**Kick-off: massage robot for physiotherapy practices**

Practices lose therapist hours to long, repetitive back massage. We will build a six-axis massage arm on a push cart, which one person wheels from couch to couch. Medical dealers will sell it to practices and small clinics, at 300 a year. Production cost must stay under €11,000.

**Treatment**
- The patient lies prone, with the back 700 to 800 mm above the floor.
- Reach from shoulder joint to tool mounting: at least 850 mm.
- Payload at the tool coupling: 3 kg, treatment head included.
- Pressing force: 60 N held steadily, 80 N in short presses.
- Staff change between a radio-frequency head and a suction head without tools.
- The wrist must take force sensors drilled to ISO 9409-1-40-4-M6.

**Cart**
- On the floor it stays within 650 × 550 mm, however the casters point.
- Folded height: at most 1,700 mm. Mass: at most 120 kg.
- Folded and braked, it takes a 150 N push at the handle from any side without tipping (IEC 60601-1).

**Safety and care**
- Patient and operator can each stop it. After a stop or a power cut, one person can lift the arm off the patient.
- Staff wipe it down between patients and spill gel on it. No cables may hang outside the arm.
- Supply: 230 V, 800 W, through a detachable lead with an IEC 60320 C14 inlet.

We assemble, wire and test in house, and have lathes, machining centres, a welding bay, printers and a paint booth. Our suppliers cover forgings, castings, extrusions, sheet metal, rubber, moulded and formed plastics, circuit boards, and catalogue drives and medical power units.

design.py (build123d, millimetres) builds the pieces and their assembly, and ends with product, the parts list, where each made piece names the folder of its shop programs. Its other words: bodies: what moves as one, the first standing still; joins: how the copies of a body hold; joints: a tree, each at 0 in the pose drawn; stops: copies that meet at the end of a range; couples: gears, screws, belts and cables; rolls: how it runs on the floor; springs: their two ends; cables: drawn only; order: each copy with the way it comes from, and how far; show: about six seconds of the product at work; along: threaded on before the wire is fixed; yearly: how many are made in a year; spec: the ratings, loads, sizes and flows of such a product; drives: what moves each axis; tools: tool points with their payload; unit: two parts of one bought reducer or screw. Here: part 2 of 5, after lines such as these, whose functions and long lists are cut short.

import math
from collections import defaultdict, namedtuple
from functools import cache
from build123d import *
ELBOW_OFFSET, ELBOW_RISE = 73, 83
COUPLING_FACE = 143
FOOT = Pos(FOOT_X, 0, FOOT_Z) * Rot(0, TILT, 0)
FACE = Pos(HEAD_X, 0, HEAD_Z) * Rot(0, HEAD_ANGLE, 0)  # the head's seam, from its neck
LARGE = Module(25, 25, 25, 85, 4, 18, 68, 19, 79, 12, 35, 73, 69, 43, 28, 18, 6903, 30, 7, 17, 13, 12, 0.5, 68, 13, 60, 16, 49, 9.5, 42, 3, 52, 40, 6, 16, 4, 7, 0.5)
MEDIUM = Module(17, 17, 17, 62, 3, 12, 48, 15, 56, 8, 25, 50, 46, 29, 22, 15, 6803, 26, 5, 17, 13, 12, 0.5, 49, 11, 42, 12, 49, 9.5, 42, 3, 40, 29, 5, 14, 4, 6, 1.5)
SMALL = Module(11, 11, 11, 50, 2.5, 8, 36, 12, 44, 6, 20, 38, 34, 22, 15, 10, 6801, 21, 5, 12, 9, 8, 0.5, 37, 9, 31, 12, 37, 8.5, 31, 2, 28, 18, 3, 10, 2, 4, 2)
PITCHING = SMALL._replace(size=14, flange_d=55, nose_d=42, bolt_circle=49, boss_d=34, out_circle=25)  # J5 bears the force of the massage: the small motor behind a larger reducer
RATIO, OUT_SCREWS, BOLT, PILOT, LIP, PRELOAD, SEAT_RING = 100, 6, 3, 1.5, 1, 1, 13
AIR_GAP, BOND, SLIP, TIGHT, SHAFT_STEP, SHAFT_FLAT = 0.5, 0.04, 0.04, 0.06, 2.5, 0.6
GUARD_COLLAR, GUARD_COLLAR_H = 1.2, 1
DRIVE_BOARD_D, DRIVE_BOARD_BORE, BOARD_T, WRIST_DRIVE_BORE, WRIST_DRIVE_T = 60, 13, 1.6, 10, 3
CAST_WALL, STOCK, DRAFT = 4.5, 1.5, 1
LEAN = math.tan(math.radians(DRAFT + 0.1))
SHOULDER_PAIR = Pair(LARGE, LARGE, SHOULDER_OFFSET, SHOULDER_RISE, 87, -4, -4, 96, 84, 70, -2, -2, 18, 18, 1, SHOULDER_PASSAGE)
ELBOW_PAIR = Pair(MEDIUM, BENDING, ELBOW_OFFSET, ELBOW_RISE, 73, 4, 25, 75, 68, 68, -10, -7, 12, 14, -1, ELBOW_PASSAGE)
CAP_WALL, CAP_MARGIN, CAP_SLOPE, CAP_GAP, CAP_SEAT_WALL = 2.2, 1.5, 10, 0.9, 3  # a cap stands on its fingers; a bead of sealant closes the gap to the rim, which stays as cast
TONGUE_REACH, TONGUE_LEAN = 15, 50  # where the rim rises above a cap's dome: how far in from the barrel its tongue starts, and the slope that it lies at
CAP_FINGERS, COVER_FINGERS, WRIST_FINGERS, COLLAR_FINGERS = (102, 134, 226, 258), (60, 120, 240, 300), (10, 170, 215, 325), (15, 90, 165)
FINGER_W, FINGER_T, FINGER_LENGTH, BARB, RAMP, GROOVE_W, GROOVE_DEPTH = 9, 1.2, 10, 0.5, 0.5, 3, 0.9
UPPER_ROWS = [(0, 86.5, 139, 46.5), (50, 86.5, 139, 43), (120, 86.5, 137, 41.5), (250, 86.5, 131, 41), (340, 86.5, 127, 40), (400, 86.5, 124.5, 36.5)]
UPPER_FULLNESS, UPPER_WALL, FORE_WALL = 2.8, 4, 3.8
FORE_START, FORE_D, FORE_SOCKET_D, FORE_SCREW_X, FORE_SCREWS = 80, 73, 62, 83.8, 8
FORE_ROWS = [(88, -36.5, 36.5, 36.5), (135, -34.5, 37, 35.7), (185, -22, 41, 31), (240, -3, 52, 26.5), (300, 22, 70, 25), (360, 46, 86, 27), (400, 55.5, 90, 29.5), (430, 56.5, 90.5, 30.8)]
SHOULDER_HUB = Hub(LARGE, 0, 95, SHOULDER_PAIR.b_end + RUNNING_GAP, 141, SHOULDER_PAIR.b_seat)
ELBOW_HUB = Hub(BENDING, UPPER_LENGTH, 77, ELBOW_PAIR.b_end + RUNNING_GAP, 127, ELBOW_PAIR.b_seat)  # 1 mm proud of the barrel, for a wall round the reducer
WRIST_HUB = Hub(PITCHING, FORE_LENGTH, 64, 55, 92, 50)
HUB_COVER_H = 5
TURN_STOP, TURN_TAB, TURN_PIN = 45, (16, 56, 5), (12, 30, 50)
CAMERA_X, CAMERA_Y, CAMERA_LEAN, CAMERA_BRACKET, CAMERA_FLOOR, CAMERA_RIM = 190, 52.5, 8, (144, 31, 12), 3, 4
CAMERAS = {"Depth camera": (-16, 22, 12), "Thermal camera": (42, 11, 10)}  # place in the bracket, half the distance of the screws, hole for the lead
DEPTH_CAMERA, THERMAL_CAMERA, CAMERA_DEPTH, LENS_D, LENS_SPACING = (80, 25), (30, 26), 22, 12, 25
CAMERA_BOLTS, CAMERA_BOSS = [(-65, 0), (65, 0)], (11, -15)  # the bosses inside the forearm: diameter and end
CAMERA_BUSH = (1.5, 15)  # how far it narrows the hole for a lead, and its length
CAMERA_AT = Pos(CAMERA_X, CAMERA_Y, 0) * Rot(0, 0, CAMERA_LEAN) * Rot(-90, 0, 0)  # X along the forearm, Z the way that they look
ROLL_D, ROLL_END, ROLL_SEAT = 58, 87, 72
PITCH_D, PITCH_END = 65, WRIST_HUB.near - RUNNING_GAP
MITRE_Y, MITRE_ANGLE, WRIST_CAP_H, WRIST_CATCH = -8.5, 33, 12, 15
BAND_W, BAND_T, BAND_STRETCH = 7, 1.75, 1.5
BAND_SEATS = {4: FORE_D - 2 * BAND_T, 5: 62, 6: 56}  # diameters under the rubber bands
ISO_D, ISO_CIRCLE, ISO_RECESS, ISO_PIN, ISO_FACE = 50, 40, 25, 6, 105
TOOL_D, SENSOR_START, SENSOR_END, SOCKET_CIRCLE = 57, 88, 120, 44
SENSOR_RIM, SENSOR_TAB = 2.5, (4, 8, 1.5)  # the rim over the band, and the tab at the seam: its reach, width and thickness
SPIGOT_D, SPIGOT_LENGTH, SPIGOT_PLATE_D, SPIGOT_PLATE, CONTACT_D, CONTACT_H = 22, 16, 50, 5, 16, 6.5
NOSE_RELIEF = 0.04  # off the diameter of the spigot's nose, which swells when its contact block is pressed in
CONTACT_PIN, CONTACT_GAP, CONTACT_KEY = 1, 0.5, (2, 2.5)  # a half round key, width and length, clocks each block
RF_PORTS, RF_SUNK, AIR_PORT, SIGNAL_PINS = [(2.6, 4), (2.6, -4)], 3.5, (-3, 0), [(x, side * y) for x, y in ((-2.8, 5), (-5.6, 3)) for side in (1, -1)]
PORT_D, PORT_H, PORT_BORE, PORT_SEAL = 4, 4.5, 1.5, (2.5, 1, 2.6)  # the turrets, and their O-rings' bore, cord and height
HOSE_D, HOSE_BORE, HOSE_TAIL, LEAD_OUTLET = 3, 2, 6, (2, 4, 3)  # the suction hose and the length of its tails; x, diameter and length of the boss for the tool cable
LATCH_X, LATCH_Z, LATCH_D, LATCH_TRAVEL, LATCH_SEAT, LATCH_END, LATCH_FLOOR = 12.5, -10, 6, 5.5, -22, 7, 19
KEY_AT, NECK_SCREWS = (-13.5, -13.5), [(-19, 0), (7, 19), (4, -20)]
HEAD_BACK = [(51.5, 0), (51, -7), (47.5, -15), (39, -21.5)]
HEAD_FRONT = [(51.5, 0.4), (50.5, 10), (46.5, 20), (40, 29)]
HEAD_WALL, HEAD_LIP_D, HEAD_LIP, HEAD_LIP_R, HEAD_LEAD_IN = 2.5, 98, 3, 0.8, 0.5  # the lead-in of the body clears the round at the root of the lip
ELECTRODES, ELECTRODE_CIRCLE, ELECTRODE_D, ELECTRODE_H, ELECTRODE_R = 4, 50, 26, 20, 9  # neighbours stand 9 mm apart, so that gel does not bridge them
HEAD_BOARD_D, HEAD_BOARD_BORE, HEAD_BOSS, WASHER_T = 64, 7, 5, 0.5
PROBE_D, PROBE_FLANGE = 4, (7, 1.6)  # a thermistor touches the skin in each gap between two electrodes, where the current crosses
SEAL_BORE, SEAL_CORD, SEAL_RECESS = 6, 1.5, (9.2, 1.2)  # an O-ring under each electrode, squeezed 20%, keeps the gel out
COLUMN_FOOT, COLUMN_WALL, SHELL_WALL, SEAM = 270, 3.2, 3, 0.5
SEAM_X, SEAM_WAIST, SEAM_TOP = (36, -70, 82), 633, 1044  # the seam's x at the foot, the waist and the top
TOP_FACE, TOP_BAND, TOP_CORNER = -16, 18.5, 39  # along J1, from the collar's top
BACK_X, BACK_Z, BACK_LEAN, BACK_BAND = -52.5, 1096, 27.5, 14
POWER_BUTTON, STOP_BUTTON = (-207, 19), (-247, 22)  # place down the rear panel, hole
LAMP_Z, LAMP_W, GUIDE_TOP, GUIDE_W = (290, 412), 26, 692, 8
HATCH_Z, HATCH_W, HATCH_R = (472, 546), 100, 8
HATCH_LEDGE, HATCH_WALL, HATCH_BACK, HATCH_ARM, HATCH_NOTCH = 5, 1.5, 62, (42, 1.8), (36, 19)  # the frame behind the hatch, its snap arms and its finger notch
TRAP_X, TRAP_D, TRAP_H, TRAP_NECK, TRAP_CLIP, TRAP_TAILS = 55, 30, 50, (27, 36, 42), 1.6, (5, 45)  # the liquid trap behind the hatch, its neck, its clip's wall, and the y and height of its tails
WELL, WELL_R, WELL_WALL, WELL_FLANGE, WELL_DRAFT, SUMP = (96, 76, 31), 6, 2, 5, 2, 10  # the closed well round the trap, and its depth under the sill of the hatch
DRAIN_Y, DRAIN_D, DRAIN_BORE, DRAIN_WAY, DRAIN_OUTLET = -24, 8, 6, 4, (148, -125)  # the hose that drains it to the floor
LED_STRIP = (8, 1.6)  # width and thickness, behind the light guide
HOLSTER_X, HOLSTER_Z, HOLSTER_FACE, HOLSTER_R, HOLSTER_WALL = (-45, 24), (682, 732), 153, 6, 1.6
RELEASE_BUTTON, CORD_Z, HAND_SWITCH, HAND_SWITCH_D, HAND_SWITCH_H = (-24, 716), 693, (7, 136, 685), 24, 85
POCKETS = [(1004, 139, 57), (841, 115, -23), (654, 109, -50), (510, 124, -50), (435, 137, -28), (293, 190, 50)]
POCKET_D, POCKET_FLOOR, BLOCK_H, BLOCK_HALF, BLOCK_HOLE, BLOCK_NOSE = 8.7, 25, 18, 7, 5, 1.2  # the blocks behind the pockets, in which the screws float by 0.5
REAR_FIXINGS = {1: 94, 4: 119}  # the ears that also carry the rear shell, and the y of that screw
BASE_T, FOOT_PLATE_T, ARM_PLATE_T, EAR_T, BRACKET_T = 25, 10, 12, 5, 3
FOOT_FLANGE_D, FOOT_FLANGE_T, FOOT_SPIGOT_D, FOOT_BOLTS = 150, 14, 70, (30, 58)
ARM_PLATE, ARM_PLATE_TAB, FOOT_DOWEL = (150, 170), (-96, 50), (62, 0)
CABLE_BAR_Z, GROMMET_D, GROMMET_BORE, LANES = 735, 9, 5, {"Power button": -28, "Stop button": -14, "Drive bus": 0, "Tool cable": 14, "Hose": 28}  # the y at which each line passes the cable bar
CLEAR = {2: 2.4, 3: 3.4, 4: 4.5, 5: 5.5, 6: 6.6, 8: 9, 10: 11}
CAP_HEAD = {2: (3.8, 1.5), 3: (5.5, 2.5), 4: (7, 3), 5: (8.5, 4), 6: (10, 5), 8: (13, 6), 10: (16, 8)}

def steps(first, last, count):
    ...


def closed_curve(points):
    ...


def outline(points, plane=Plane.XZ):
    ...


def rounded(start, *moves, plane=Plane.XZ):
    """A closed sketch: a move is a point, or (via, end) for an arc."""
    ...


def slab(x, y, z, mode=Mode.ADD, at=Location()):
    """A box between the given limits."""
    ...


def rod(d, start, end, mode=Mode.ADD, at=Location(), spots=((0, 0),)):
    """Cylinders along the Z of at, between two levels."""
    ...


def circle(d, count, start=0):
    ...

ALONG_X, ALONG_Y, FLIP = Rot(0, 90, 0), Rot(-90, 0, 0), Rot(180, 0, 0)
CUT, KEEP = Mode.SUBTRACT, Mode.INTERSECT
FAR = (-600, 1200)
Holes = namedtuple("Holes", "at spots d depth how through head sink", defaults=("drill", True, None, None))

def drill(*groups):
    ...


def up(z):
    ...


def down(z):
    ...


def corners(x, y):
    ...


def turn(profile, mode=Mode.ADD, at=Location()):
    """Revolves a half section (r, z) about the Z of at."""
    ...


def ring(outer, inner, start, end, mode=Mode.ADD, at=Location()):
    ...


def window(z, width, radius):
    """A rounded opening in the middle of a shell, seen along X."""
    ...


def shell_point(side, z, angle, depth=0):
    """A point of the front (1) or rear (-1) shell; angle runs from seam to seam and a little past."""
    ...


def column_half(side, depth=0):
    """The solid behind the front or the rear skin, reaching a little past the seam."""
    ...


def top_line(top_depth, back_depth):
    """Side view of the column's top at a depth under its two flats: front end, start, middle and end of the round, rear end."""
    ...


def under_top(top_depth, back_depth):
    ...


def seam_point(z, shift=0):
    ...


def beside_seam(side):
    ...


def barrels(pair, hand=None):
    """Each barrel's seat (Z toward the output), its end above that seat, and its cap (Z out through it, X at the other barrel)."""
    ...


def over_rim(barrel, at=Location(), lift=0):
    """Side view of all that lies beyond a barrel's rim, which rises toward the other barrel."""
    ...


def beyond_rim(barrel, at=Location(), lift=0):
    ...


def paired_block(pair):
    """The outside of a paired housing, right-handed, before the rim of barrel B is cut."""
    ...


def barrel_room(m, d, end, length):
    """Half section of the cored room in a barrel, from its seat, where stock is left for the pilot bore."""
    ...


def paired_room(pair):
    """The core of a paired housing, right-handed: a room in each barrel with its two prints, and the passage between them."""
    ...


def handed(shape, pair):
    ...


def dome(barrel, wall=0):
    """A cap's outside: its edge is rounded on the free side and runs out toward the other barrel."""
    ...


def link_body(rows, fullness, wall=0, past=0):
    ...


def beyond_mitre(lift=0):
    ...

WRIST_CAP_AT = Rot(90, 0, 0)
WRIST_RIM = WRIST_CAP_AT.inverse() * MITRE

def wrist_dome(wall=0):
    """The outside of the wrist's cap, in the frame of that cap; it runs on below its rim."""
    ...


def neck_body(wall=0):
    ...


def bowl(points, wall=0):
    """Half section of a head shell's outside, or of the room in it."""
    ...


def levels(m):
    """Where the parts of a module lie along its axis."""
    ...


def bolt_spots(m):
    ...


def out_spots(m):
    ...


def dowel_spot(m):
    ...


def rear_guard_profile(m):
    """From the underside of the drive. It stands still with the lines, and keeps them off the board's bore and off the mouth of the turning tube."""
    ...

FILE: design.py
def make_rear_guard(m):
    with BuildPart() as part:
        turn(rear_guard_profile(m))
    return part.part


def guard_d(m):
    return m.tube_d + 2


def guard_seat(m):
    """Half section of a link's bore, from the reducer outward: the guard's collar is shut in between the two."""
    z, r = levels(m).output, guard_d(m) / 2
    return [(r + GUARD_COLLAR, z), (r + GUARD_COLLAR, z + GUARD_COLLAR_H), (r, z + GUARD_COLLAR_H), (r, z + m.web)]


def cable_guard_profile(m):
    """From the reducer's output face."""
    bore, r = m.tube_d / 2 - m.tube_wall, (guard_d(m) + TIGHT) / 2
    collar = r + GUARD_COLLAR - 0.2
    return [(r, m.web, 0.2), (r, GUARD_COLLAR_H), (collar, GUARD_COLLAR_H), (collar, 0.2), (bore, 0.2), (bore, m.web, 0.8)]


def make_cable_guard(m):
    with BuildPart() as part:
        turn(cable_guard_profile(m))
    return part.part


def output_holes(m, at=Location()):
    """What a link has in the web that lies on a reducer's output; at is the module's frame."""
    face = at * down(levels(m).output)
    return [Holes(face, out_spots(m), CLEAR[m.out_screw], m.web), Holes(face, dowel_spot(m), m.dowel + 0.2, m.web), Holes(face, [(0, 0)], guard_d(m), m.web, "ream")]


def pilot_d(m):
    return m.boss_d + SLIP


# ================================================================ housings and links
def seat_holes(m, seat):
    return [Holes(seat, bolt_spots(m), BOLT, m.bolt_length - levels(m).ring + 1, "tap", False)]


def seat_steps(m, end):
    """The bores of a module's seat, as diameter and floor; the last is the pilot of the motor can."""
    return [(m.flange_d + 0.5, 0)] * bool(end) + [(m.can_d + 2 * SLIP, -SEAT_RING - 1)]


def bore_steps(bores, top, at, lead=0.4):
    """Cuts stepped bores from top down, with a lead-in at the mouth of the last."""
    points, level = [(0, top)], top
    for k, (d, floor) in enumerate(bores):
        mouth = [(d / 2 + lead, level), (d / 2, level - lead)] if lead and k == len(bores) - 1 else [(d / 2, level)]
        points += [*mouth, (d / 2, floor)]
        level = floor
    turn([*points, (0, level)], CUT, at * Rot(0, 0, 170))


def cap_seat_d(d):
    return d - 2 * CAP_SEAT_WALL


def cap_seat(d, catch, floor, top, at):
    """The bore that takes a cap's fingers, and the groove that they catch in."""
    r = cap_seat_d(d) / 2
    turn([(0, top), (r, top), (r, catch), (r + GROOVE_DEPTH, catch), (r + GROOVE_DEPTH, catch - GROOVE_W), (r, catch - GROOVE_W), (r, floor), (0, floor)], CUT, at * Rot(0, 0, 175))


def finger_span(catch, angle, at=Location()):
    """The wedge between the two drafted sides of a finger."""
    half, low, plane = FINGER_W / 2, catch - GROOVE_W - 1, Plane(at * Rot(0, 0, angle) * Plane.YZ.location)
    return Solid.extrude(outline([(-half, low), (half, low), (half + 80 * LEAN, low + 80), (-half - 80 * LEAN, low + 80)], plane).face(), plane.z_dir * 200)


def fingers(bore, catch, top, angles, at=Location(), land=None, floor=None):
    """Snap fingers that hang from top and catch under the level catch, on a ramp that lets go; above land they are as thick as at the barb; their tips may stand on a floor."""
    r, tip, lean = bore / 2 - 0.15, catch - GROOVE_W + 0.3 if floor is None else floor + 0.05, (top - catch) * LEAN
    root = [(r, top)] if land is None else [(r + BARB + 0.25 + lean, top), (r + BARB + 0.25, land), (r, land)]
    barb = [(r - FINGER_T - lean, top), *root, (r, catch), (r + 0.15 + BARB, catch - RAMP), (r + 0.15 + BARB, catch - RAMP - 0.3), (r - 0.2, tip), (r - FINGER_T, tip)]
    return [Solid.revolve(outline(barb, Plane(at * Rot(0, 0, a - 20) * Plane.XZ.location)).face(), 40, Axis(at.position, Plane(at).z_dir)) & finger_span(catch, a, at) for a in angles]


def cap_levels(barrel):
    """Catch, floor and top of the seat of a barrel's cap."""
    return barrel.rim - FINGER_LENGTH, barrel.rim - FINGER_LENGTH - GROOVE_W - 1, barrel.crown + 0.15 * barrel.d + 2


def paired_holes(pair):
    return [holes for barrel in barrels(pair) for holes in seat_holes(barrel.module, barrel.seat)]


def make_paired_housing(pair):
    with BuildPart() as part:
        add(handed(paired_block(pair), pair))
        add(beyond_rim(barrels(pair)[1], barrels(pair)[1].cap), mode=CUT)
        add([handed(room, pair) for room in paired_room(pair)], mode=CUT)
        for barrel in barrels(pair):
            bore_steps(seat_steps(barrel.module, barrel.end), barrel.end, barrel.seat)
            cap_seat(barrel.d, *cap_levels(barrel), barrel.cap)
        drill(*paired_holes(pair))
    return part.part


def cap_tongue(barrel):
    """It follows the rim up toward the other barrel, so that the cap lies on its sealant all round."""
    with BuildPart() as over:
        rod(barrel.d - 2 * CAP_MARGIN, barrel.rim, barrel.d / 2, at=Rot(0, 0, 180))
        slab((-barrel.d, barrel.d / 2 - TONGUE_REACH), FAR, FAR, CUT)
        extrude(over_rim(barrel), amount=barrel.d, both=True, mode=KEEP)
    underside = over.faces().sort_by(lambda face: face.normal_at().Z)[0]
    return Solid.extrude(underside, Vector(0, 0, CAP_WALL).rotate(Axis.Y, -TONGUE_LEAN))


def make_joint_cap(barrel):
    snaps = fingers(cap_seat_d(barrel.d), cap_levels(barrel)[0], barrel.crown + 5, CAP_FINGERS, floor=cap_levels(barrel)[1])
    with BuildPart() as part:
        add(dome(barrel))
        add(cap_tongue(barrel))
        add(dome(barrel, CAP_WALL) - snaps, mode=CUT)
        extrude(over_rim(barrel, lift=CAP_GAP), amount=barrel.d, both=True, mode=KEEP)
        add([finger.split(Plane.XY.offset(barrel.rim + CAP_GAP), Keep.BOTTOM) for finger in snaps])
    return part.part


def make_cap_sealant(barrel):
    """A bead on the rim of the housing, which the cap presses to shape before it cures."""
    with BuildPart() as part:
        ring(barrel.d - 2 * CAP_MARGIN, cap_seat_d(barrel.d), barrel.rim - 5, barrel.crown + barrel.d / 2, at=Rot(0, 0, 170))
        add(beyond_rim(barrel), mode=KEEP)
        extrude(over_rim(barrel, lift=CAP_GAP), amount=barrel.d, both=True, mode=CUT)
    return part.part


ROLL_SEAT_AT, PITCH_SEAT_AT = up(ROLL_SEAT), ALONG_Y * up(WRIST_HUB.seat)
WRIST_SEATS = ((ROLL_SEAT_AT, ROLL_END - ROLL_SEAT, ROLL_D, 6, SMALL), (PITCH_SEAT_AT, PITCH_END - WRIST_HUB.seat, PITCH_D, 5, PITCHING))
WRIST_CAP_LEVELS = (-WRIST_CATCH, -WRIST_CATCH - GROOVE_W - 1, 32)


@cache
def wrist_body():
    with BuildPart() as part:
        rod(ROLL_D, 0, ROLL_END, at=Rot(0, 0, 90))
        rod(PITCH_D, -40, PITCH_END, at=ALONG_Y * Rot(0, 0, 90))
        add(beyond_mitre(), mode=CUT)
    return part.part


@cache
def wrist_room():
    with BuildPart() as part:
        turn(barrel_room(SMALL, ROLL_D, WRIST_SEATS[0][1], ROLL_SEAT - 8), at=ROLL_SEAT_AT * Rot(0, 0, 80))
        turn(barrel_room(PITCHING, PITCH_D, WRIST_SEATS[1][1], WRIST_HUB.seat + 50), at=PITCH_SEAT_AT * Rot(0, 0, 80))
    return part.part


def wrist_holes():
    return [holes for seat, *_, m in WRIST_SEATS for holes in seat_holes(m, seat)]


def make_wrist_housing():
    with BuildPart() as part:
        add(wrist_body())
        add(wrist_room(), mode=CUT)
        for seat, end, d, joint, m in WRIST_SEATS:
            bore_steps(seat_steps(m, end), end, seat)
            ring(d + 4, BAND_SEATS[joint], end - BAND_W, end + 1, CUT, seat)
        cap_seat(PITCH_D, *WRIST_CAP_LEVELS, WRIST_CAP_AT)
        drill(*wrist_holes())
    return part.part


def make_wrist_cap():
    """Along Z, as it leaves its mould."""
    with BuildPart() as part:
        add(wrist_dome())
        add(wrist_dome(CAP_WALL), mode=CUT)
        slab(FAR, FAR, (-60, CAP_GAP), CUT, WRIST_RIM)
        add([finger & wrist_dome(0.9) for finger in fingers(cap_seat_d(PITCH_D), -WRIST_CATCH, 45, WRIST_FINGERS, floor=WRIST_CAP_LEVELS[1])])
    return part.part


def make_wrist_sealant():
    with BuildPart() as part:
        ring(PITCH_D - 2 * CAP_MARGIN, cap_seat_d(PITCH_D), -30, 40)
        add(beyond_mitre().moved(WRIST_CAP_AT.inverse()), mode=KEEP)
        slab(FAR, FAR, (CAP_GAP, 60), CUT, WRIST_RIM)
    return part.part


def make_band(joint):
    """Stretched onto its seat, beside the running gap of its joint."""
    with BuildPart() as part:
        ring(BAND_SEATS[joint] + 2 * BAND_T, BAND_SEATS[joint] - BAND_STRETCH, 0, BAND_W)
    return part.part


def hub_frame(hub):
    """The frame of the module that drives a link's hub."""
    return Pos(hub.x, 0, 0) * ALONG_Y * up(hub.seat)


def hub_steps(hub):
    """The pocket for the reducer and the pilot of its output, in a frame that looks into the hub from the joint."""
    z = levels(hub.module).output
    return hub_frame(hub) * FLIP, hub.seat - hub.near, [(min(hub.module.flange_d + 2, hub.d - 6), PILOT - z), (pilot_d(hub.module), -z)]


def hub_cover_levels(hub):
    top = hub.far - hub.seat
    return top - FINGER_LENGTH + 2, top - FINGER_LENGTH + 1 - GROOVE_W, top


def hub_spot_face(hub):
    """The raised face under the screw heads: its diameter and its level."""
    m = hub.module
    return m.out_circle + CAP_HEAD[m.out_screw][0] + 3, levels(m).output + m.web


def link_skin(rows, fullness, hubs):
    with BuildPart() as part:
        add(link_body(rows, fullness))
        for hub in hubs:
            rod(hub.d, hub.near - hub.seat, hub.far - hub.seat, at=hub_frame(hub) * Rot(0, 0, 180 * (hub.x == 0)))
    return part.part


def link_room(rows, fullness, wall, hubs):
    """The core of a link: its hollow, which comes out at each hub on the cover's side."""
    with BuildPart() as part:
        add(link_body(rows, fullness, wall))
        for hub in hubs:
            at, (d, face) = hub_frame(hub) * Rot(0, 0, 180 * (hub.x == 0)), hub_spot_face(hub)
            rod(cap_seat_d(hub.d) - 2 * STOCK, face - 2, hub.far - hub.seat + 25, at=at)
            turn([(0, -60), (hub.module.flange_d / 2 + 4.5, -60), (hub.module.flange_d / 2 + 4.5, face - 1), (d / 2, face - 1), (d / 2, face + STOCK), (0, face + STOCK)], CUT, at)
    return part.part


def machine_hub(hub):
    at, top, bores = hub_steps(hub)
    bore_steps(bores, top, at)
    cap_seat(hub.d, *hub_cover_levels(hub), hub_frame(hub))
    rod(hub_spot_face(hub)[0] + 2, hub_spot_face(hub)[1], hub.far - hub.seat, CUT, hub_frame(hub))
    drill(*output_holes(hub.module, hub_frame(hub)))
    (r, low), (_, high) = guard_seat(hub.module)[:2]
    rod(2 * r, low, high, CUT, hub_frame(hub))


UPPER_HUBS = (SHOULDER_HUB, ELBOW_HUB)


def make_upper_arm():
    with BuildPart() as part:
        add(link_skin(UPPER_ROWS, UPPER_FULLNESS, UPPER_HUBS))
        add(link_room(UPPER_ROWS, UPPER_FULLNESS, UPPER_WALL, UPPER_HUBS), mode=CUT)
        for hub in UPPER_HUBS:
            machine_hub(hub)
    return part.part


ROLL_HUB_SEAT = ELBOW_RISE - ELBOW_PAIR.a_seat  # the seat of J4, along the forearm
FORE_SOCKET_END = ROLL_HUB_SEAT + levels(MEDIUM).output + MEDIUM.web


def forearm_room():
    with BuildPart() as part:
        add(link_room(FORE_ROWS, 2, FORE_WALL, [WRIST_HUB]))
        slab((0, FORE_SOCKET_END + 4), FAR, FAR, CUT)
        rod(FORE_SOCKET_D - 2 * STOCK, FORE_START - 30, FORE_SOCKET_END + 6, at=ALONG_X)
        rod(CAMERA_BOSS[0], CAMERA_BOSS[1], 0, CUT, CAMERA_AT, CAMERA_BOLTS)
    return part.part


def radial(d, level, count):
    """Frames round the Z axis that look in from the diameter d."""
    return [Rot(0, 0, 360 * (k + 0.5) / count) * Pos(d / 2, 0, level) * ALONG_X for k in range(count)]


def forearm_holes():
    """For the screws of the roll hub, and for the screws and the leads of the cameras."""
    return [*(Holes(ALONG_X * at, [(0, 0)], CLEAR[3], 5, sink=6.8) for at in radial(BAND_SEATS[4], FORE_SCREW_X, FORE_SCREWS)),
            Holes(CAMERA_AT * up(-4.5), CAMERA_BOLTS, 4, -4.5 - CAMERA_BOSS[1], "tap"), *(Holes(CAMERA_AT * up(-7), [(x, 0)], lead, 11) for x, _, lead in CAMERAS.values())]


def make_forearm():
    with BuildPart() as part:
        add(link_skin(FORE_ROWS, 2, [WRIST_HUB]))
        rod(BAND_SEATS[4], FORE_START, FORE_ROWS[0][0], at=ALONG_X)
        add(forearm_room(), mode=CUT)
        bore_steps([(FORE_SOCKET_D, -FORE_SOCKET_END)], -FORE_START, ALONG_X * FLIP)
        machine_hub(WRIST_HUB)
        drill(*forearm_holes())
    return part.part


def camera_outline(name, gap=0):
    length, width = DEPTH_CAMERA if name == "Depth camera" else THERMAL_CAMERA
    with BuildSketch() as sketch:
        RectangleRounded(length + 2 * gap, width + 2 * gap, (12 if name == "Depth camera" else 3) + gap)
    return sketch.sketch


def camera_screws(name):
    return [(side * CAMERAS[name][1], 0) for side in (1, -1)]


def camera_holes(name):
    return [Holes(down(0), camera_screws(name), 3, 6, "tap")]


def make_camera(name, *lenses):
    """A sealed case with its windows in the face."""
    with BuildPart() as part:
        extrude(camera_outline(name), amount=CAMERA_DEPTH)
        drill(*camera_holes(name), Holes(up(CAMERA_DEPTH), [(x, 0) for x in lenses], LENS_D, 0.5))
    return part.part


CAMERA_BOLT_SEAT = CAMERA_BOSS[1] + 16


def make_camera_bracket():
    """A saddle on the forearm, with a pocket for each camera and a bush that takes its lead through the casting."""
    with BuildPart() as part:
        with BuildSketch(Plane.XY.offset(-18)):
            RectangleRounded(*CAMERA_BRACKET)
        extrude(amount=CAMERA_RIM + 18)
        fillet(part.edges().group_by(Axis.Z)[-1], 1)
        add(link_body(FORE_ROWS, 2).moved(CAMERA_AT.inverse()), mode=CUT)
        slab((-50, 57.5), (-9, 9), (-20, -CAMERA_FLOOR), CUT)
        for name, (x, _, lead) in CAMERAS.items():
            extrude(camera_outline(name, 0.3).moved(Pos(x, 0)), amount=CAMERA_DEPTH, mode=CUT)
            rod(lead - 0.6, -CAMERA_BUSH[1], -CAMERA_FLOOR, spots=[(x, 0)])
            drill(Holes(Pos(x, 0), camera_screws(name), CLEAR[3], CAMERA_FLOOR), Holes(Pos(x, 0), [(0, 0)], lead - 2 * CAMERA_BUSH[0], CAMERA_BUSH[1]))
        drill(Holes(up(CAMERA_RIM), CAMERA_BOLTS, CLEAR[4], CAMERA_RIM + 18, head=(7.8, CAMERA_RIM - CAMERA_BOLT_SEAT)))
    return part.part


def make_hub_cover(hub):
    catch, floor, top = hub_cover_levels(hub)
    r, rise = hub.d / 2 - 1, top + HUB_COVER_H
    with BuildPart() as part:
        revolve(rounded((0, rise), (r - 6, rise), ((r - 1.7, rise - 1.5), (r, top)), (r - 2.6, top), (r - 3.2, top + 1.4), (r - 6, rise - CAP_WALL), (0, rise - CAP_WALL)), Axis.Z)
        add(fingers(cap_seat_d(hub.d), catch, top + 2.6, COVER_FINGERS))
    return part.part


def roll_hub_profile():
    m, z = MEDIUM, levels(MEDIUM)
    r, start = (FORE_SOCKET_D - SLIP) / 2, FORE_START - ROLL_HUB_SEAT
    return [(r, z.output + m.web, 0.6), (r, start, 0.3), (m.nose_d / 2 + 1, start, 0.4), (m.nose_d / 2 + 1, z.output - PILOT), (pilot_d(m) / 2, z.output - PILOT, 0.4), (pilot_d(m) / 2, z.output),
            *guard_seat(m)]


def roll_hub_holes():
    return [Holes(at, [(0, 0)], 3, 6.5, "tap") for at in radial(FORE_SOCKET_D, FORE_SCREW_X - ROLL_HUB_SEAT, FORE_SCREWS)]


def make_roll_hub():
    """Joins the output of J4 to the forearm."""
    with BuildPart() as part:
        turn(roll_hub_profile())
        drill(*output_holes(MEDIUM)[:2], *roll_hub_holes())
    return part.part


FOOT_FACE = levels(LARGE).output - PILOT + FOOT_FLANGE_T  # where the foot flange lies on the arm plate, from the seat of J1
ARM_PLATE_U = SHOULDER_PAIR.a_seat - FOOT_FACE


def foot_flange_profile():
    m, z = LARGE, levels(LARGE).output
    return [((FOOT_SPIGOT_D - 0.4) / 2, FOOT_FACE + 3, 0.8), ((FOOT_SPIGOT_D - 0.4) / 2, FOOT_FACE), (FOOT_FLANGE_D / 2, FOOT_FACE, 0.5), (FOOT_FLANGE_D / 2, z - PILOT, 0.5), (pilot_d(m) / 2, z - PILOT, 0.4),
            (pilot_d(m) / 2, z), *guard_seat(m), (28, z + m.web), (28, FOOT_FACE + 3, 0.5)]


def foot_flange_holes():
    return [*output_holes(LARGE)[:2], Holes(down(FOOT_FACE - FOOT_FLANGE_T), corners(*FOOT_BOLTS), CLEAR[8], FOOT_FLANGE_T),
            Holes(down(FOOT_FACE - FOOT_FLANGE_T), [FOOT_DOWEL], 6.2, FOOT_FLANGE_T),
            Holes(down(FOOT_FACE - FOOT_FLANGE_T), [(-TURN_PIN[2], 0)], TURN_PIN[0], FOOT_FLANGE_T, "ream")]


def make_foot_flange():
    with BuildPart() as part:
        turn(foot_flange_profile())
        drill(*foot_flange_holes())
    return part.part


def make_stop_ring():
    """It turns with the shoulder, under the screws of J1's reducer; its tabs meet the pin in the foot flange."""
    (width, reach, t), (d, _, r), low = TURN_TAB, TURN_PIN, levels(LARGE).ring
    way = TURN_STOP + math.degrees(math.asin((width + d) / 2 / r))
    with BuildPart() as part:
        rod(SHOULDER_PAIR.a_d - 1, low, low + t)
        for side in (1, -1):
            slab((0, reach), (-width / 2, width / 2), (low, low + t), at=Rot(0, 0, 180 + side * way))
        rod(LARGE.nose_d + 1, low, low + t, CUT)
        drill(Holes(up(low + t), bolt_spots(LARGE), CLEAR[BOLT], t))
    return part.part


# ================================================================ tool
def tool_flange_profile():
    m, z, face = SMALL, levels(SMALL).output, ISO_FACE - ROLL_SEAT
    return [(ISO_D / 2, face, 0.4), (ISO_D / 2, z - PILOT, 0.4), (pilot_d(m) / 2, z - PILOT, 0.4), (pilot_d(m) / 2, z), *guard_seat(m),
            (ISO_RECESS / 2, z + m.web), (ISO_RECESS / 2, face, 0.3)]


def tool_flange_holes():
    face, depth = up(ISO_FACE - ROLL_SEAT), ISO_FACE - ROLL_SEAT - levels(SMALL).output + PILOT
    return [*output_holes(SMALL)[:2], Holes(face, circle(ISO_CIRCLE, 4, 45), 6, depth, "tap"), Holes(face, [(ISO_CIRCLE / 2, 0)], ISO_PIN, depth, "ream")]


def make_tool_flange():
    with BuildPart() as part:
        turn(tool_flange_profile())
        drill(*tool_flange_holes())
    return part.part


def force_sensor_holes():
    return [Holes(up(SENSOR_END), circle(ISO_CIRCLE, 4, 45), CLEAR[6], SENSOR_END - ISO_FACE, head=(10.5, 6.5)), Holes(up(SENSOR_END), circle(SOCKET_CIRCLE, 4), 4, 8, "tap"),
            Holes(down(ISO_FACE), [(ISO_CIRCLE / 2, 0)], ISO_PIN + 0.1, 5.5)]


def make_force_sensor():
    with BuildPart() as part:
        slab((TOOL_D / 2 - 3, TOOL_D / 2 + 2.5), (-9, 9), (97, 116), at=Rot(0, 0, -50))
        slab((TOOL_D / 2 - 3, TOOL_D / 2 + 1.5), (-12.5, -9), (102, 112), at=Rot(0, 0, -50))
        rod(8, TOOL_D / 2 - 2, TOOL_D / 2 + 12, at=up(105) * Rot(0, 0, -10) * ALONG_X)
        slab((-TOOL_D / 2 - SENSOR_TAB[0], 2 - TOOL_D / 2), (-SENSOR_TAB[1] / 2, SENSOR_TAB[1] / 2), (SENSOR_END - SENSOR_TAB[2], SENSOR_END), at=Rot(0, 0, -40))
        ring(ROLL_D + 1, TOOL_D - 1, SENSOR_START, SENSOR_START + SENSOR_RIM)
        turn([(TOOL_D / 2, SENSOR_START), (TOOL_D / 2, SENSOR_END, 0.5), (5, SENSOR_END), (5, ISO_FACE - 0.8), ((ISO_RECESS - SLIP) / 2, ISO_FACE - 0.8), ((ISO_RECESS - SLIP) / 2, ISO_FACE),
              (ISO_D / 2 + 0.4, ISO_FACE), (ISO_D / 2 + 0.4, SENSOR_START)])
        drill(*force_sensor_holes())
    return part.part

SOCKET_H = COUPLING_FACE - SENSOR_END
KEY_SPOT = [(-CONTACT_D / 2, 0)]
LATCH_AT = Pos(LATCH_X, 0, LATCH_Z) * ALONG_Y
LATCH_WAIST, LATCH_WAIST_D, STOP_PIN = (-11.6, 0.4), 2.6, 2
STOP_PIN_AT = (LATCH_X + LATCH_WAIST_D / 2 + 0.1 + STOP_PIN / 2, LATCH_WAIST[1] - STOP_PIN / 2)


def coupling_socket_profile():
    floor = -SPIGOT_LENGTH - CONTACT_GAP
    return [(TOOL_D / 2, 0, 0.3), (TOOL_D / 2, -SOCKET_H, 0.5), (CONTACT_D / 2, -SOCKET_H, 0.3), (CONTACT_D / 2, floor), (SPIGOT_D / 2, floor), (SPIGOT_D / 2, 0, 0.8)]


def coupling_socket_holes():
    return [Holes(up(0), circle(SOCKET_CIRCLE, 4), CLEAR[4], SOCKET_H, head=(7.5, 9)), Holes(up(0), [KEY_AT], 4, 6, "ream", False), Holes(up(0), [STOP_PIN_AT], STOP_PIN, 15, "ream", False),
            Holes(LATCH_AT * down(-TOOL_D / 2), [(0, 0)], LATCH_D, TOOL_D / 2 + LATCH_FLOOR - 1, "ream", False, (9, TOOL_D / 2 + LATCH_SEAT))]


def make_coupling_socket():
    with BuildPart() as part:
        turn(coupling_socket_profile())
        drill(*coupling_socket_holes())
        rod(CONTACT_KEY[0], -SOCKET_H, CONTACT_KEY[1] - SOCKET_H, CUT, spots=KEY_SPOT)
    return part.part


def latch_pin_profile():
    r, head = (LATCH_D - 0.06) / 2, LATCH_SEAT - LATCH_TRAVEL
    return [(0, LATCH_END), (r, LATCH_END, 0.4), (r, LATCH_WAIST[1]), (LATCH_WAIST_D / 2, LATCH_WAIST[1]), (LATCH_WAIST_D / 2, LATCH_WAIST[0]), (r, LATCH_WAIST[0]), (r, head), (4, head), (4, head - 3, 0.8), (0, head - 3)]


def make_latch_pin():
    with BuildPart() as part:
        turn(latch_pin_profile())
    return part.part


LATCH_SPRING = (5.4, 0.5, 6, 17)  # outside, wire, active coils, free length


def make_latch_spring():
    with BuildPart() as part:
        ring(LATCH_SPRING[0], LATCH_SPRING[0] - 2 * LATCH_SPRING[1], 0, LATCH_FLOOR - LATCH_END)
    return part.part


def head_spigot_profile():
    r, nose, groove, half = (SPIGOT_D - SLIP) / 2, (SPIGOT_D - SLIP - NOSE_RELIEF) / 2, LATCH_X - LATCH_D / 2 - 0.1, LATCH_D / 2
    return [(SPIGOT_PLATE_D / 2, SPIGOT_PLATE, 0.5), (SPIGOT_PLATE_D / 2, 0, 0.3), (r, 0), (r, LATCH_Z + half + 0.5), (groove, LATCH_Z + half + 0.5), (groove, LATCH_Z - half + 0.35), (nose, LATCH_Z - half + 0.35),
            (nose, -SPIGOT_LENGTH, 1), (CONTACT_D / 2, -SPIGOT_LENGTH, 0.3), (CONTACT_D / 2, CONTACT_H - SPIGOT_LENGTH), (CONTACT_D / 2 - 1, CONTACT_H - SPIGOT_LENGTH), (CONTACT_D / 2 - 1, SPIGOT_PLATE)]


def head_spigot_holes():
    return [Holes(down(0), [(x, -y) for x, y in NECK_SCREWS], 3.2, SPIGOT_PLATE, head=(6, 2.7)), Holes(down(0), [(KEY_AT[0], -KEY_AT[1])], 4.2, SPIGOT_PLATE)]


def make_head_spigot():
    with BuildPart() as part:
        turn(head_spigot_profile())
        drill(*head_spigot_holes())
        rod(CONTACT_KEY[0], -SPIGOT_LENGTH, CONTACT_KEY[1] - SPIGOT_LENGTH, CUT, spots=KEY_SPOT)
    return part.part


PORTS = [*RF_PORTS, AIR_PORT]


def hose_tail(bore, length, at):
    """A barbed tail along the Z of at, for a hose of that bore."""
    r = bore / 2
    turn([(0, -1), (1.05 * r, -1), (1.05 * r, length / 2), (1.25 * r, length / 2), (0.95 * r, length), (0, length)], at=at)


def make_contact_pins():
    """The signal pins push this block against the face of the sensor. Its back is potted: only the hose tail and the tool cable come out there."""
    (bore, cord, level), key, (outlet, outlet_d, outlet_h) = PORT_SEAL, CONTACT_KEY[1] - 0.2, LEAD_OUTLET
    with BuildPart() as part:
        rod(CONTACT_D + 0.09, 0, -CONTACT_H)
        rod(CONTACT_KEY[0] - 0.1, -CONTACT_H, key - CONTACT_H, spots=KEY_SPOT)
        rod(CONTACT_PIN, 0, CONTACT_GAP, spots=SIGNAL_PINS)
        for port in PORTS:
            turn([(0, 0), (PORT_D / 2, 0), (PORT_D / 2, PORT_H, 0.4), (0, PORT_H)], at=Pos(*port))
            ring(PORT_D + 1, bore, level - 0.7 * cord, level + 0.7 * cord, CUT, Pos(*port))
        hose_tail(HOSE_BORE, HOSE_TAIL, Pos(*AIR_PORT) * down(-CONTACT_H))
        rod(outlet_d, -CONTACT_H, -CONTACT_H - outlet_h, spots=[(outlet, 0)])
        rod(PORT_BORE, PORT_H - RF_SUNK, PORT_H, CUT, spots=RF_PORTS)
        rod(PORT_BORE, -CONTACT_H - HOSE_TAIL, PORT_H, CUT, spots=[AIR_PORT])
    return part.part


def make_contact_pads():
    """The signal pins push this block against the step in the spigot. Its blind wells take the turrets, and squeeze their O-rings by 20%; a sprung RF pin stands in two of them."""
    bore = (PORT_D + 0.1) / 2
    with BuildPart() as part:
        rod(CONTACT_D + 0.09, 0, -CONTACT_H)
        rod(CONTACT_KEY[0] - 0.1, 0, 0.2 - CONTACT_KEY[1], spots=KEY_SPOT)
        drill(Holes(up(0), PORTS, 2 * bore, PORT_H, sink=2 * bore + 0.8))
        rod(CONTACT_PIN, -PORT_H, CONTACT_GAP + RF_SUNK - PORT_H, spots=RF_PORTS)
    return part.part


def make_o_ring(bore, cord):
    with BuildPart() as part:
        Torus((bore + cord) / 2, cord / 2)
    return part.part


HEAD_ROOM = [(0, 1), (HEAD_LIP_D / 2 + HEAD_LEAD_IN + 1, 1), (HEAD_LIP_D / 2, -HEAD_LEAD_IN), (HEAD_LIP_D / 2, -HEAD_LIP), (48.2, -HEAD_LIP), (47.7, -8), (45.2, -14), (38, -18.8), (30, -19), (24, -26), (19, -34), (15.5, -42), (0, -42)]
NECK_ROOM = [(0, -1), (SPIGOT_PLATE_D / 2 + 0.3, -1), (SPIGOT_PLATE_D / 2 + 0.2, SPIGOT_PLATE), (23.5, SPIGOT_PLATE), (22.5, 32), (0, 32)]


def make_head_body():
    with BuildPart() as room:
        turn(NECK_ROOM)
        add(neck_body(3), mode=KEEP)
        turn([*NECK_ROOM[:3], (0, SPIGOT_PLATE)])
        for x, y in NECK_SCREWS:
            turn([(0, SPIGOT_PLATE), (3.1, SPIGOT_PLATE), (3.7, 36), (0, 36)], CUT, Pos(x, y))
    with BuildPart() as part:
        add(neck_body())
        revolve(Plane(FACE) * bowl(HEAD_BACK), Axis(FACE.position, Plane(FACE).z_dir))
        turn(HEAD_ROOM, CUT, FACE)
        add(room.part, mode=CUT)
        drill(Holes(down(SPIGOT_PLATE), [(x, -y) for x, y in NECK_SCREWS], 2.3, 8.5))
    return part.part


HEAD_FACE = HEAD_FRONT[-1][1]


def electrode_spots():
    return circle(ELECTRODE_CIRCLE, ELECTRODES)


def probe_spots():
    """Half way from each electrode to the next."""
    return circle(ELECTRODE_CIRCLE * math.cos(math.pi / ELECTRODES), ELECTRODES, 180 / ELECTRODES)


def make_head_shell():
    with BuildPart() as part:
        revolve(bowl(HEAD_FRONT), Axis.Z)
        revolve(bowl([(HEAD_FRONT[0][0], 0), *HEAD_FRONT[1:]], HEAD_WALL), Axis.Z, mode=CUT)
        rod(13, HEAD_FACE - 1, HEAD_FACE - HEAD_BOSS, spots=electrode_spots())
        r = HEAD_LIP_D / 2 - GLUE_LINE / 2
        turn([(r - 1.5, -HEAD_LIP), (r, -HEAD_LIP), (r, 0.4), (r + 0.8, 0.4), (r - 2, 17), (r - 2.1, 17)])
        rings = part.edges().filter_by(GeomType.CIRCLE)
        root, crown = (min(rings, key=lambda e: math.dist((e.radius, e.arc_center.Z), at)) for at in ((r, HEAD_FRONT[0][1]), (HEAD_FRONT[-1][0] - HEAD_WALL, HEAD_FACE - HEAD_WALL)))
        fillet(root, HEAD_LIP_R)
        fillet(crown, HEAD_WALL / 2)
        drill(Holes(up(HEAD_FACE), electrode_spots(), CLEAR[4], HEAD_BOSS, head=SEAL_RECESS), Holes(up(HEAD_FACE), probe_spots(), PROBE_D + 2 * GLUE_LINE, HEAD_WALL))
    return part.part


def make_electrode():
    r, k = ELECTRODE_D / 2, ELECTRODE_R * (1 - math.sqrt(0.5))
    with BuildPart() as part:
        revolve(rounded((0, ELECTRODE_H), (r - ELECTRODE_R, ELECTRODE_H), ((r - k, ELECTRODE_H - k), (r, ELECTRODE_H - ELECTRODE_R)), (r, 0), (0, 0)), Axis.Z)
        drill(*electrode_holes())
    return part.part


def electrode_holes():
    return [Holes(down(0), [(0, 0)], 4, 8.5, "tap", False)]


def make_skin_probe():
    top, seat = HEAD_FACE + ELECTRODE_H, HEAD_FACE - HEAD_WALL
    with BuildPart() as part:
        turn([(0, top), (PROBE_D / 2, top, 1), (PROBE_D / 2, seat), (PROBE_FLANGE[0] / 2, seat), (PROBE_FLANGE[0] / 2, seat - PROBE_FLANGE[1]), (0, seat - PROBE_FLANGE[1])])
    return part.part


def make_electrode_washer():
    with BuildPart() as part:
        ring(9, 4.3, 0, WASHER_T)
    return part.part


def make_head_board():
    with BuildPart() as part:
        ring(HEAD_BOARD_D, HEAD_BOARD_BORE, 0, BOARD_T)
        drill(Holes(up(BOARD_T), electrode_spots(), 4.3, BOARD_T))
    return part.part


# ================================================================ covers of the cart
def pocket_spots():
    return [(side * y, z) for z, y, _ in POCKETS for side in (1, -1)]


def front_x(y, z):
    """Where the front skin lies at that y and z."""
    return min((shell_point(1, z, a) for a in steps(0, math.pi / 2, 90)), key=lambda p: abs(p.Y - abs(y))).X


ACROSS = Location(Plane.YZ)


def shell_foot(side):
    # Next to the seam the foot runs down to a toe, so that the formed sheet leaves stock for the router
    return [(SEAM_X[0] - side * 2, COLUMN_FOOT - 0.4), (SEAM_X[0] + side * 8, COLUMN_FOOT)]


def shell_side(side):
    """A shell's edges as seen from the side: its seam, its top and its foot."""
    above_foot = outline([*shell_foot(side), (side * 400, COLUMN_FOOT), (side * 400, 1200), (-side * 400, 1200), (-side * 400, shell_foot(side)[0][1])])
    with BuildSketch(Plane.XZ) as sketch:
        for limit, mode in ((beside_seam(side), Mode.ADD), (under_top(TOP_BAND, BACK_BAND), KEEP), (above_foot, KEEP)):
            add(Plane.XZ.to_local_coords(limit), mode=mode)
        if side > 0:  # a nib at the waist, for the same reason as the toe
            Polygon((SEAM_X[1] - 0.1, SEAM_WAIST), (SEAM_X[1] + 1.1, SEAM_WAIST - 14), (SEAM_X[1] + 1.1, SEAM_WAIST + 14), align=None)
    return sketch.sketch


def column_shell(side):
    with BuildPart() as part:
        add(column_half(side))
        add(column_half(side, COLUMN_WALL), mode=CUT)
        extrude(shell_side(side), amount=300, both=True, mode=KEEP)
    return part.part


def front_shell_holes():
    """The mouths of the screw pockets, all along X."""
    def hole(d, y, z):
        rim = [front_x(y + a, z + b) for a, b in circle(d + 2 * COLUMN_WALL + 2, 8)]
        return Holes(ACROSS * up(round(max(rim) + 2)), [(y, z)], d, round(max(rim) - min(rim) + 10))
    return [hole(POCKET_D, y, z) for y, z in pocket_spots()]


def holster_holes():
    """Under the holster: for the body of the release button, and for the cord of the hand switch."""
    x, z = RELEASE_BUTTON
    return [Holes(Pos(x, HOLSTER_FACE - 27, level) * ALONG_Y, [(0, 0)], d, 16) for level, d in ((z, 20), (CORD_Z, 10))]


def make_front_shell():
    with BuildPart() as part:
        add(column_shell(1))
        extrude(window(HATCH_Z, HATCH_W, HATCH_R), amount=300, mode=CUT)
        drill(*front_shell_holes(), *holster_holes())
    return part.part


def lamp_window(gap=0):
    return window((LAMP_Z[0] + gap, LAMP_Z[1] - gap), LAMP_W - 2 * gap, 8 - gap)


def guide_window(gap=0):
    return window((LAMP_Z[1] + 4 + gap, GUIDE_TOP - gap), GUIDE_W - 2 * gap, 3.5 - gap)


def make_rear_shell():
    with BuildPart() as part:
        add(column_shell(-1))
        extrude(lamp_window() + guide_window(), amount=-300, mode=CUT)
    return part.part


def skin_patch(side, z, half, depth):
    """A strip of the solid behind the middle of a shell."""
    def curve(level):
        reach = min(steps(0, 1, 50), key=lambda a: abs(abs(shell_point(side, level, a).Y) - half - 8))
        spline = Edge.make_spline([shell_point(side, level, a, depth) for a in steps(-reach, reach, 8)], parameters=list(range(9)))
        back = Vector(-side * 45, 0, 0)
        return Wire([spline, Edge.make_line(spline @ 1, spline @ 1 + back), Edge.make_line(spline @ 1 + back, spline @ 0 + back), Edge.make_line(spline @ 0 + back, spline @ 0)])
    return Solid.make_loft([curve(level) for level in steps(z[0] - 10, z[1] + 10, 8)])


def inlay(side, opening, z, width, sunk, back=None):
    """What fills an opening of a shell from inside, with a flange that is bonded behind it."""
    with BuildPart() as part:
        add(skin_patch(side, z, width / 2, COLUMN_WALL + 2 * GLUE_LINE))
        extrude(window((z[0] - 2, z[1] + 2), width + 10, 5), amount=side * 300, mode=KEEP)
        add(skin_patch(side, z, width / 2, sunk) & Solid.extrude(opening.face(), (side * 300, 0, 0)))
        add(back or skin_patch(side, (z[0] - 2, z[1] + 2), width / 2 + 2, COLUMN_WALL + 2), mode=CUT)
        slab((0, -side * 150) if side < 0 else (-100, 45), FAR, FAR, CUT)
    return part.part


GLUE_LINE = 0.1  # what is bonded to a formed cover is held on a fixture, and a thicker bead takes up the tolerance of the forming
GUIDE_Z, LED_STRIP_DEPTH = (LAMP_Z[1] + 4.5, GUIDE_TOP), COLUMN_WALL + 2 + GLUE_LINE
LAMP_AT = Pos(-241, 0, sum(LAMP_Z) / 2) * Rot(0, 94, 0)  # the flat back of the lamp lens


HATCH_MIDDLE, HATCH_MOUTH = sum(HATCH_Z) / 2, HATCH_W / 2 - HATCH_LEDGE
TRAP_AT, SUMP_FLOOR = Pos(TRAP_X, 0, HATCH_Z[0] + HATCH_LEDGE + 3), HATCH_Z[0] + HATCH_LEDGE - SUMP
WELL_AT = Location(Plane((HATCH_BACK, 0, SUMP_FLOOR + WELL[1] / 2), x_dir=(0, -1, 0), z_dir=(-1, 0, 0)))
DRAIN_AT = Pos(HATCH_BACK + HATCH_WALL, DRAIN_Y, SUMP_FLOOR + DRAIN_WAY / 2) * ALONG_X


def hatch_prism(gap, back=0):
    """The hatch's outline, drawn in by gap, from back to well outside the shell."""
    return Solid.extrude(window((HATCH_Z[0] + gap, HATCH_Z[1] - gap), HATCH_W - 2 * gap, HATCH_R - min(gap, HATCH_R - 2)).face().moved(Pos(back, 0, 0)), (300, 0, 0))


def make_front_hatch():
    """The door to the liquid trap: it lies on the ledge of its frame, and two arms snap behind that. Two fingers pass under the ledge at its notch and hook behind it."""
    (width, t), y = HATCH_ARM, HATCH_MOUTH - 0.2
    with BuildPart() as part:
        add(skin_patch(1, HATCH_Z, HATCH_W / 2, 0) & hatch_prism(SEAM))
        add(skin_patch(1, (HATCH_Z[0] - 2, HATCH_Z[1] + 2), HATCH_W / 2 + 2, COLUMN_WALL + 2 * GLUE_LINE), mode=CUT)
        slab((-100, HATCH_BACK), FAR, FAR, CUT)
        for side in (1, -1):
            arm = [(120, y), (HATCH_BACK, y), (HATCH_BACK - 0.8, y + 0.8), (HATCH_BACK - 1.5, y + 0.8), (HATCH_BACK - 5, y - 0.4), (HATCH_BACK - 5, y - t), (120, y - t)]
            add(Solid.extrude(outline([(a, side * b) for a, b in arm], Plane.XY.offset(HATCH_MIDDLE - width / 2)).face(), (0, 0, width)) & column_half(1, 1.5))
        extrude(window((HATCH_Z[1] - HATCH_NOTCH[1], HATCH_Z[1] + HATCH_NOTCH[1]), HATCH_NOTCH[0], HATCH_R), amount=300, mode=CUT)
    return part.part


def make_hatch_frame():
    """A ledge that is bonded behind the shell, a collar for the arms of the hatch, and a back that closes the well and carries its drain."""
    behind, t = skin_patch(1, (HATCH_Z[0] - 4, HATCH_Z[1] + 4), HATCH_W / 2 + 4, COLUMN_WALL + 2 * GLUE_LINE), HATCH_WALL
    with BuildPart() as flange:
        add(behind & hatch_prism(-4))
        add(skin_patch(1, (HATCH_Z[0] - 6, HATCH_Z[1] + 6), HATCH_W / 2 + 6, COLUMN_WALL + 2 * GLUE_LINE + t), mode=CUT)
        slab((-100, HATCH_BACK), FAR, FAR, CUT)
    with BuildPart() as part:
        add(flange.part)
        add(hatch_prism(HATCH_LEDGE - t, HATCH_BACK) & column_half(1, COLUMN_WALL + 1.2))
        extrude(WELL_AT * well_outline(WELL_FLANGE), amount=-t)
        hose_tail(DRAIN_BORE, 2 * HOSE_TAIL, DRAIN_AT)
        add(hatch_prism(HATCH_LEDGE, HATCH_BACK - 1), mode=CUT)
        rod(DRAIN_WAY, -t, 2 * HOSE_TAIL, CUT, DRAIN_AT)
    return part.part


def well_outline(wall):
    with BuildSketch() as sketch:
        RectangleRounded(WELL[0] + 2 * wall, WELL[1] + 2 * wall, WELL_R + wall)
    return sketch.sketch


def well_body(wall):
    """The room in the well, grown by a wall; its draft leads a spill forward to the drain."""
    body = Solid.extrude_taper(well_outline(wall).face(), (0, 0, WELL[2] + wall), WELL_DRAFT)
    return body.fillet(WELL_WALL + wall, body.edges().group_by(Axis.Z)[-1])


def make_trap_well():
    """A tub round the liquid trap, bonded to the back of the hatch frame. Its sump holds more than the trap's bowl."""
    with BuildPart() as part:
        add(well_body(WELL_WALL))
        extrude(well_outline(WELL_FLANGE), amount=WELL_WALL)
        add(well_body(0), mode=CUT)
        for side in (1, -1):
            rod(HOSE_D + 0.6, 0, WELL[2], CUT, WELL_AT.inverse() * trap_tail_at(side))
    return part.part


def make_trap_clip():
    """It grips the neck of the trap."""
    (d, low, high), t, foot = TRAP_NECK, TRAP_CLIP, HATCH_BACK - WELL[2] - TRAP_X
    with BuildPart() as part:
        rod(d + 2 * t, low, high)
        slab((foot, 0), (-4, 4), (low, high))
        slab((foot, foot + 2), (-12, 12), (low - 10, high))
        rod(d, low, high, CUT)
        slab((0, d), (0.5 - d / 2, d / 2 - 0.5), (low, high), CUT)
        slab((5, d), (-d, d), (low, high), CUT)
    return part.part


def trap_tail_at(side):
    """The root of a hose tail, with Z along it."""
    y, z = TRAP_TAILS
    return TRAP_AT * Pos(-TRAP_D / 2, side * y, z) * Rot(0, -90, 0)


def make_liquid_trap():
    """A clear bowl that unscrews from a head with the filter and both hose tails."""
    r, (neck, low, high), tails = TRAP_D / 2, TRAP_NECK, [TRAP_AT.inverse() * trap_tail_at(side) for side in (1, -1)]
    with BuildPart() as part:
        turn([(0, 0), (r, 0, 1), (r, low), (neck / 2, low), (neck / 2, high), (r, high), (r, TRAP_H, 2), (0, TRAP_H)])
        for at in tails:
            rod(2 * HOSE_BORE, -2, 0, at=at)
            hose_tail(HOSE_BORE, HOSE_TAIL, at)
            rod(PORT_BORE, -5, HOSE_TAIL, CUT, at)
        rod(neck - 3, 2, TRAP_H - 3, CUT)
    return part.part


def make_lamp_lens():
    return inlay(-1, lamp_window(0.3), (LAMP_Z[0], LAMP_Z[1] - 0.5), LAMP_W, 0.8, Solid.make_box(300, 100, 100, Plane(LAMP_AT * Pos(-150, -50, 0))))


def make_light_guide():
    return inlay(-1, guide_window(0.3), GUIDE_Z, GUIDE_W, 0.8)


def make_led_strip():
    """Stuck to the back of the light guide, along its whole length, with its LEDs toward it."""
    (width, t), (low, high) = LED_STRIP, GUIDE_Z
    with BuildPart() as part:
        add(skin_patch(-1, (low - 2, high + 2), GUIDE_W / 2 + 2, LED_STRIP_DEPTH))
        add(skin_patch(-1, (low - 4, high + 4), GUIDE_W / 2 + 4, LED_STRIP_DEPTH + t), mode=CUT)
        extrude(window((low + 1, high - 1), width, 1), amount=-300, mode=KEEP)
    return part.part


RELEASE_AT, CORD_AT = (Pos(RELEASE_BUTTON[0], y, z) * ALONG_Y for y, z in ((HOLSTER_FACE, RELEASE_BUTTON[1]), (HOLSTER_FACE - SHELL_WALL, CORD_Z)))


def make_switch_holster():
    """A hollow saddle with a cup for the hand switch, slit for its cord; its face also carries the release button and the cord's grommet."""
    (rear, front), (low, high), (x, y, floor), t = HOLSTER_X, HOLSTER_Z, HAND_SWITCH, HOLSTER_WALL
    with BuildPart() as part:
        for wall, face, mode in ((0, HOLSTER_FACE, Mode.ADD), (t, HOLSTER_FACE - SHELL_WALL, CUT)):
            with BuildSketch(Plane.XY.offset(low + wall)):
                with Locations((rear + wall, face)):
                    RectangleRounded(front - rear - 2 * wall, 86, HOLSTER_R - wall, align=(Align.MIN, Align.MAX))
            extrude(amount=high - low - 2 * wall, mode=mode)
        rod(HAND_SWITCH_D + 1 + 2 * t, low, high, spots=[(x, y)])
        slab((x - 5, front - t), (y, HOLSTER_FACE - SHELL_WALL), HOLSTER_Z)
        add(column_half(1, -GLUE_LINE), mode=CUT)
        drill(Holes(Pos(x, y, high), [(0, 0)], HAND_SWITCH_D + 1, high - floor, sink=HAND_SWITCH_D + 2.6), Holes(Pos(x, y, floor), [(0, 0)], 12, floor - low))
        slab((x - 3, x + 3), (y, HOLSTER_FACE), HOLSTER_Z, CUT)
        drill(Holes(RELEASE_AT, [(0, 0)], POWER_BUTTON[1] + 0.4, SHELL_WALL), Holes(CORD_AT * up(SHELL_WALL), [(0, 0)], GROMMET_D, SHELL_WALL))
    return part.part


def make_hand_switch():
    r, top = HAND_SWITCH_D / 2, HAND_SWITCH_H
    with BuildPart() as part:
        turn([(0, top), (r - 4, top, 1.5), (r - 4, top - 5), (r, top - 5, 2), (r, 0, 2), (4.5, 0), (3, -16), (0, -16)])
    return part.part


def lining_x(y, z):
    """Where the glue line behind the front shell lies at that y and z."""
    return min((shell_point(1, z, a, COLUMN_WALL + GLUE_LINE) for a in steps(0.45, math.pi / 2, 200)), key=lambda p: abs(p.Y - y)).X


def make_front_block(k, side):
    """Carries the floor of a screw pocket, from the shell back to an ear of the frame. The pocket is a trough that the shell closes, and the nose is blunt: nothing runs out in a feather edge."""
    z, y, ear = POCKETS[k]
    free, high = seam_point(z + math.copysign(BLOCK_H, z - SEAM_WAIST))[0] + 3, (z - BLOCK_H / 2, z + BLOCK_H / 2)
    with BuildPart() as part:
        slab((max(ear, free), 300), (side * (y - BLOCK_HALF), side * 300), high)
        if free > ear:
            slab((ear, free), (side * (y - BLOCK_HALF), side * (y + BLOCK_HALF)), high)
        add(wall_patch(1, z, side), mode=KEEP)
        nose = [(lining_x(y - BLOCK_HALF + BLOCK_NOSE, level), level) for level in (high[0] - 1, high[1] + 1)]
        extrude(outline([*nose, *((300, level) for _, level in nose[::-1])]), amount=300, both=True, mode=CUT)
        with BuildSketch(Plane.YZ.offset(ear + POCKET_FLOOR)):
            with Locations((side * (y + 50), z)):
                SlotCenterToCenter(100, POCKET_D)
        extrude(amount=300, mode=CUT)
        rod(BLOCK_HOLE, ear, 300, CUT, ACROSS, [(side * y, z)])
    return part.part


def wall_patch(side, z, hand):
    """The room behind one flank of a shell, near the height z."""
    def curve(level):
        spline = Edge.make_spline([shell_point(side, level, a * side * hand, COLUMN_WALL + GLUE_LINE) for a in steps(0.45, math.pi / 2, 10)], parameters=list(range(11)))
        ends = [spline @ 1, spline @ 1 - Vector(side * 70, 0, 0), Vector((spline @ 1).X - side * 70, 0, level), Vector((spline @ 0).X, 0, level), spline @ 0]
        return Wire([spline, *(Edge.make_line(a, b) for a, b in zip(ends, ends[1:]))])
    return Solid.make_loft([curve(level) for level in steps(z - 12, z + 12, 2)])


def make_rear_block(k, side):
    z, y, ear = POCKETS[k][0], REAR_FIXINGS[k], POCKETS[k][2] - EAR_T
    free, high = seam_point(z)[0] - 12, (z - BLOCK_H / 2, z + BLOCK_H / 2)
    with BuildPart() as part:
        slab((free - 36, free), (side * y, side * 300), high)
        slab((free - 36, ear), (side * (y - BLOCK_HALF), side * (y + BLOCK_HALF)), high)
        add(wall_patch(-1, z, side), mode=KEEP)
        rod(5, ear - 9, ear, CUT, ACROSS, [(side * y, z)])
    return part.part


def through_y(sketch):
    return Solid.extrude(sketch.face().moved(Pos(0, -300, 0)), (0, 600, 0))


def under_band():
    """All that lies below the lower edge of the top cover and the rear panel."""
    return through_y(under_top(TOP_BAND - SEAM, BACK_BAND - SEAM))


def cover_plug(wall):
    """The skirt of the top cover rises with draft from the outline of the column where the cover ends; in the frame of the arm's foot."""
    def on_edge(side, angle):
        low, high = 900, 1135
        for _ in range(24):
            z = (low + high) / 2
            point = shell_point(side, z, angle, wall)
            v, _, u = (FOOT.inverse() * Pos(point)).position
            radius = TOP_CORNER - (TOP_BAND + BACK_BAND) / 2 + SEAM
            low, high = (z, high) if u < edge - radius * (1 - math.sqrt(max(0, 1 - min(1, max(0, start - v) / radius) ** 2))) else (low, z)
        return Vector(v, point.Y, 0)
    edge, start = TOP_FACE - TOP_BAND + SEAM, (FOOT.inverse() * Pos(*Vector(*top_line(TOP_BAND - SEAM, BACK_BAND - SEAM)[1]).rotate(Axis.X, 90))).position.X
    points = [on_edge(side, a) for side in (1, -1) for a in steps(-math.pi / 2, math.pi / 2, 20)[:-1]]
    return Solid.make_loft([closed_curve([p * (1 - (u - edge) * 0.00016) + Vector(0, 0, u) for p in points]) for u in (-70 - wall, wall)], ruled=True)
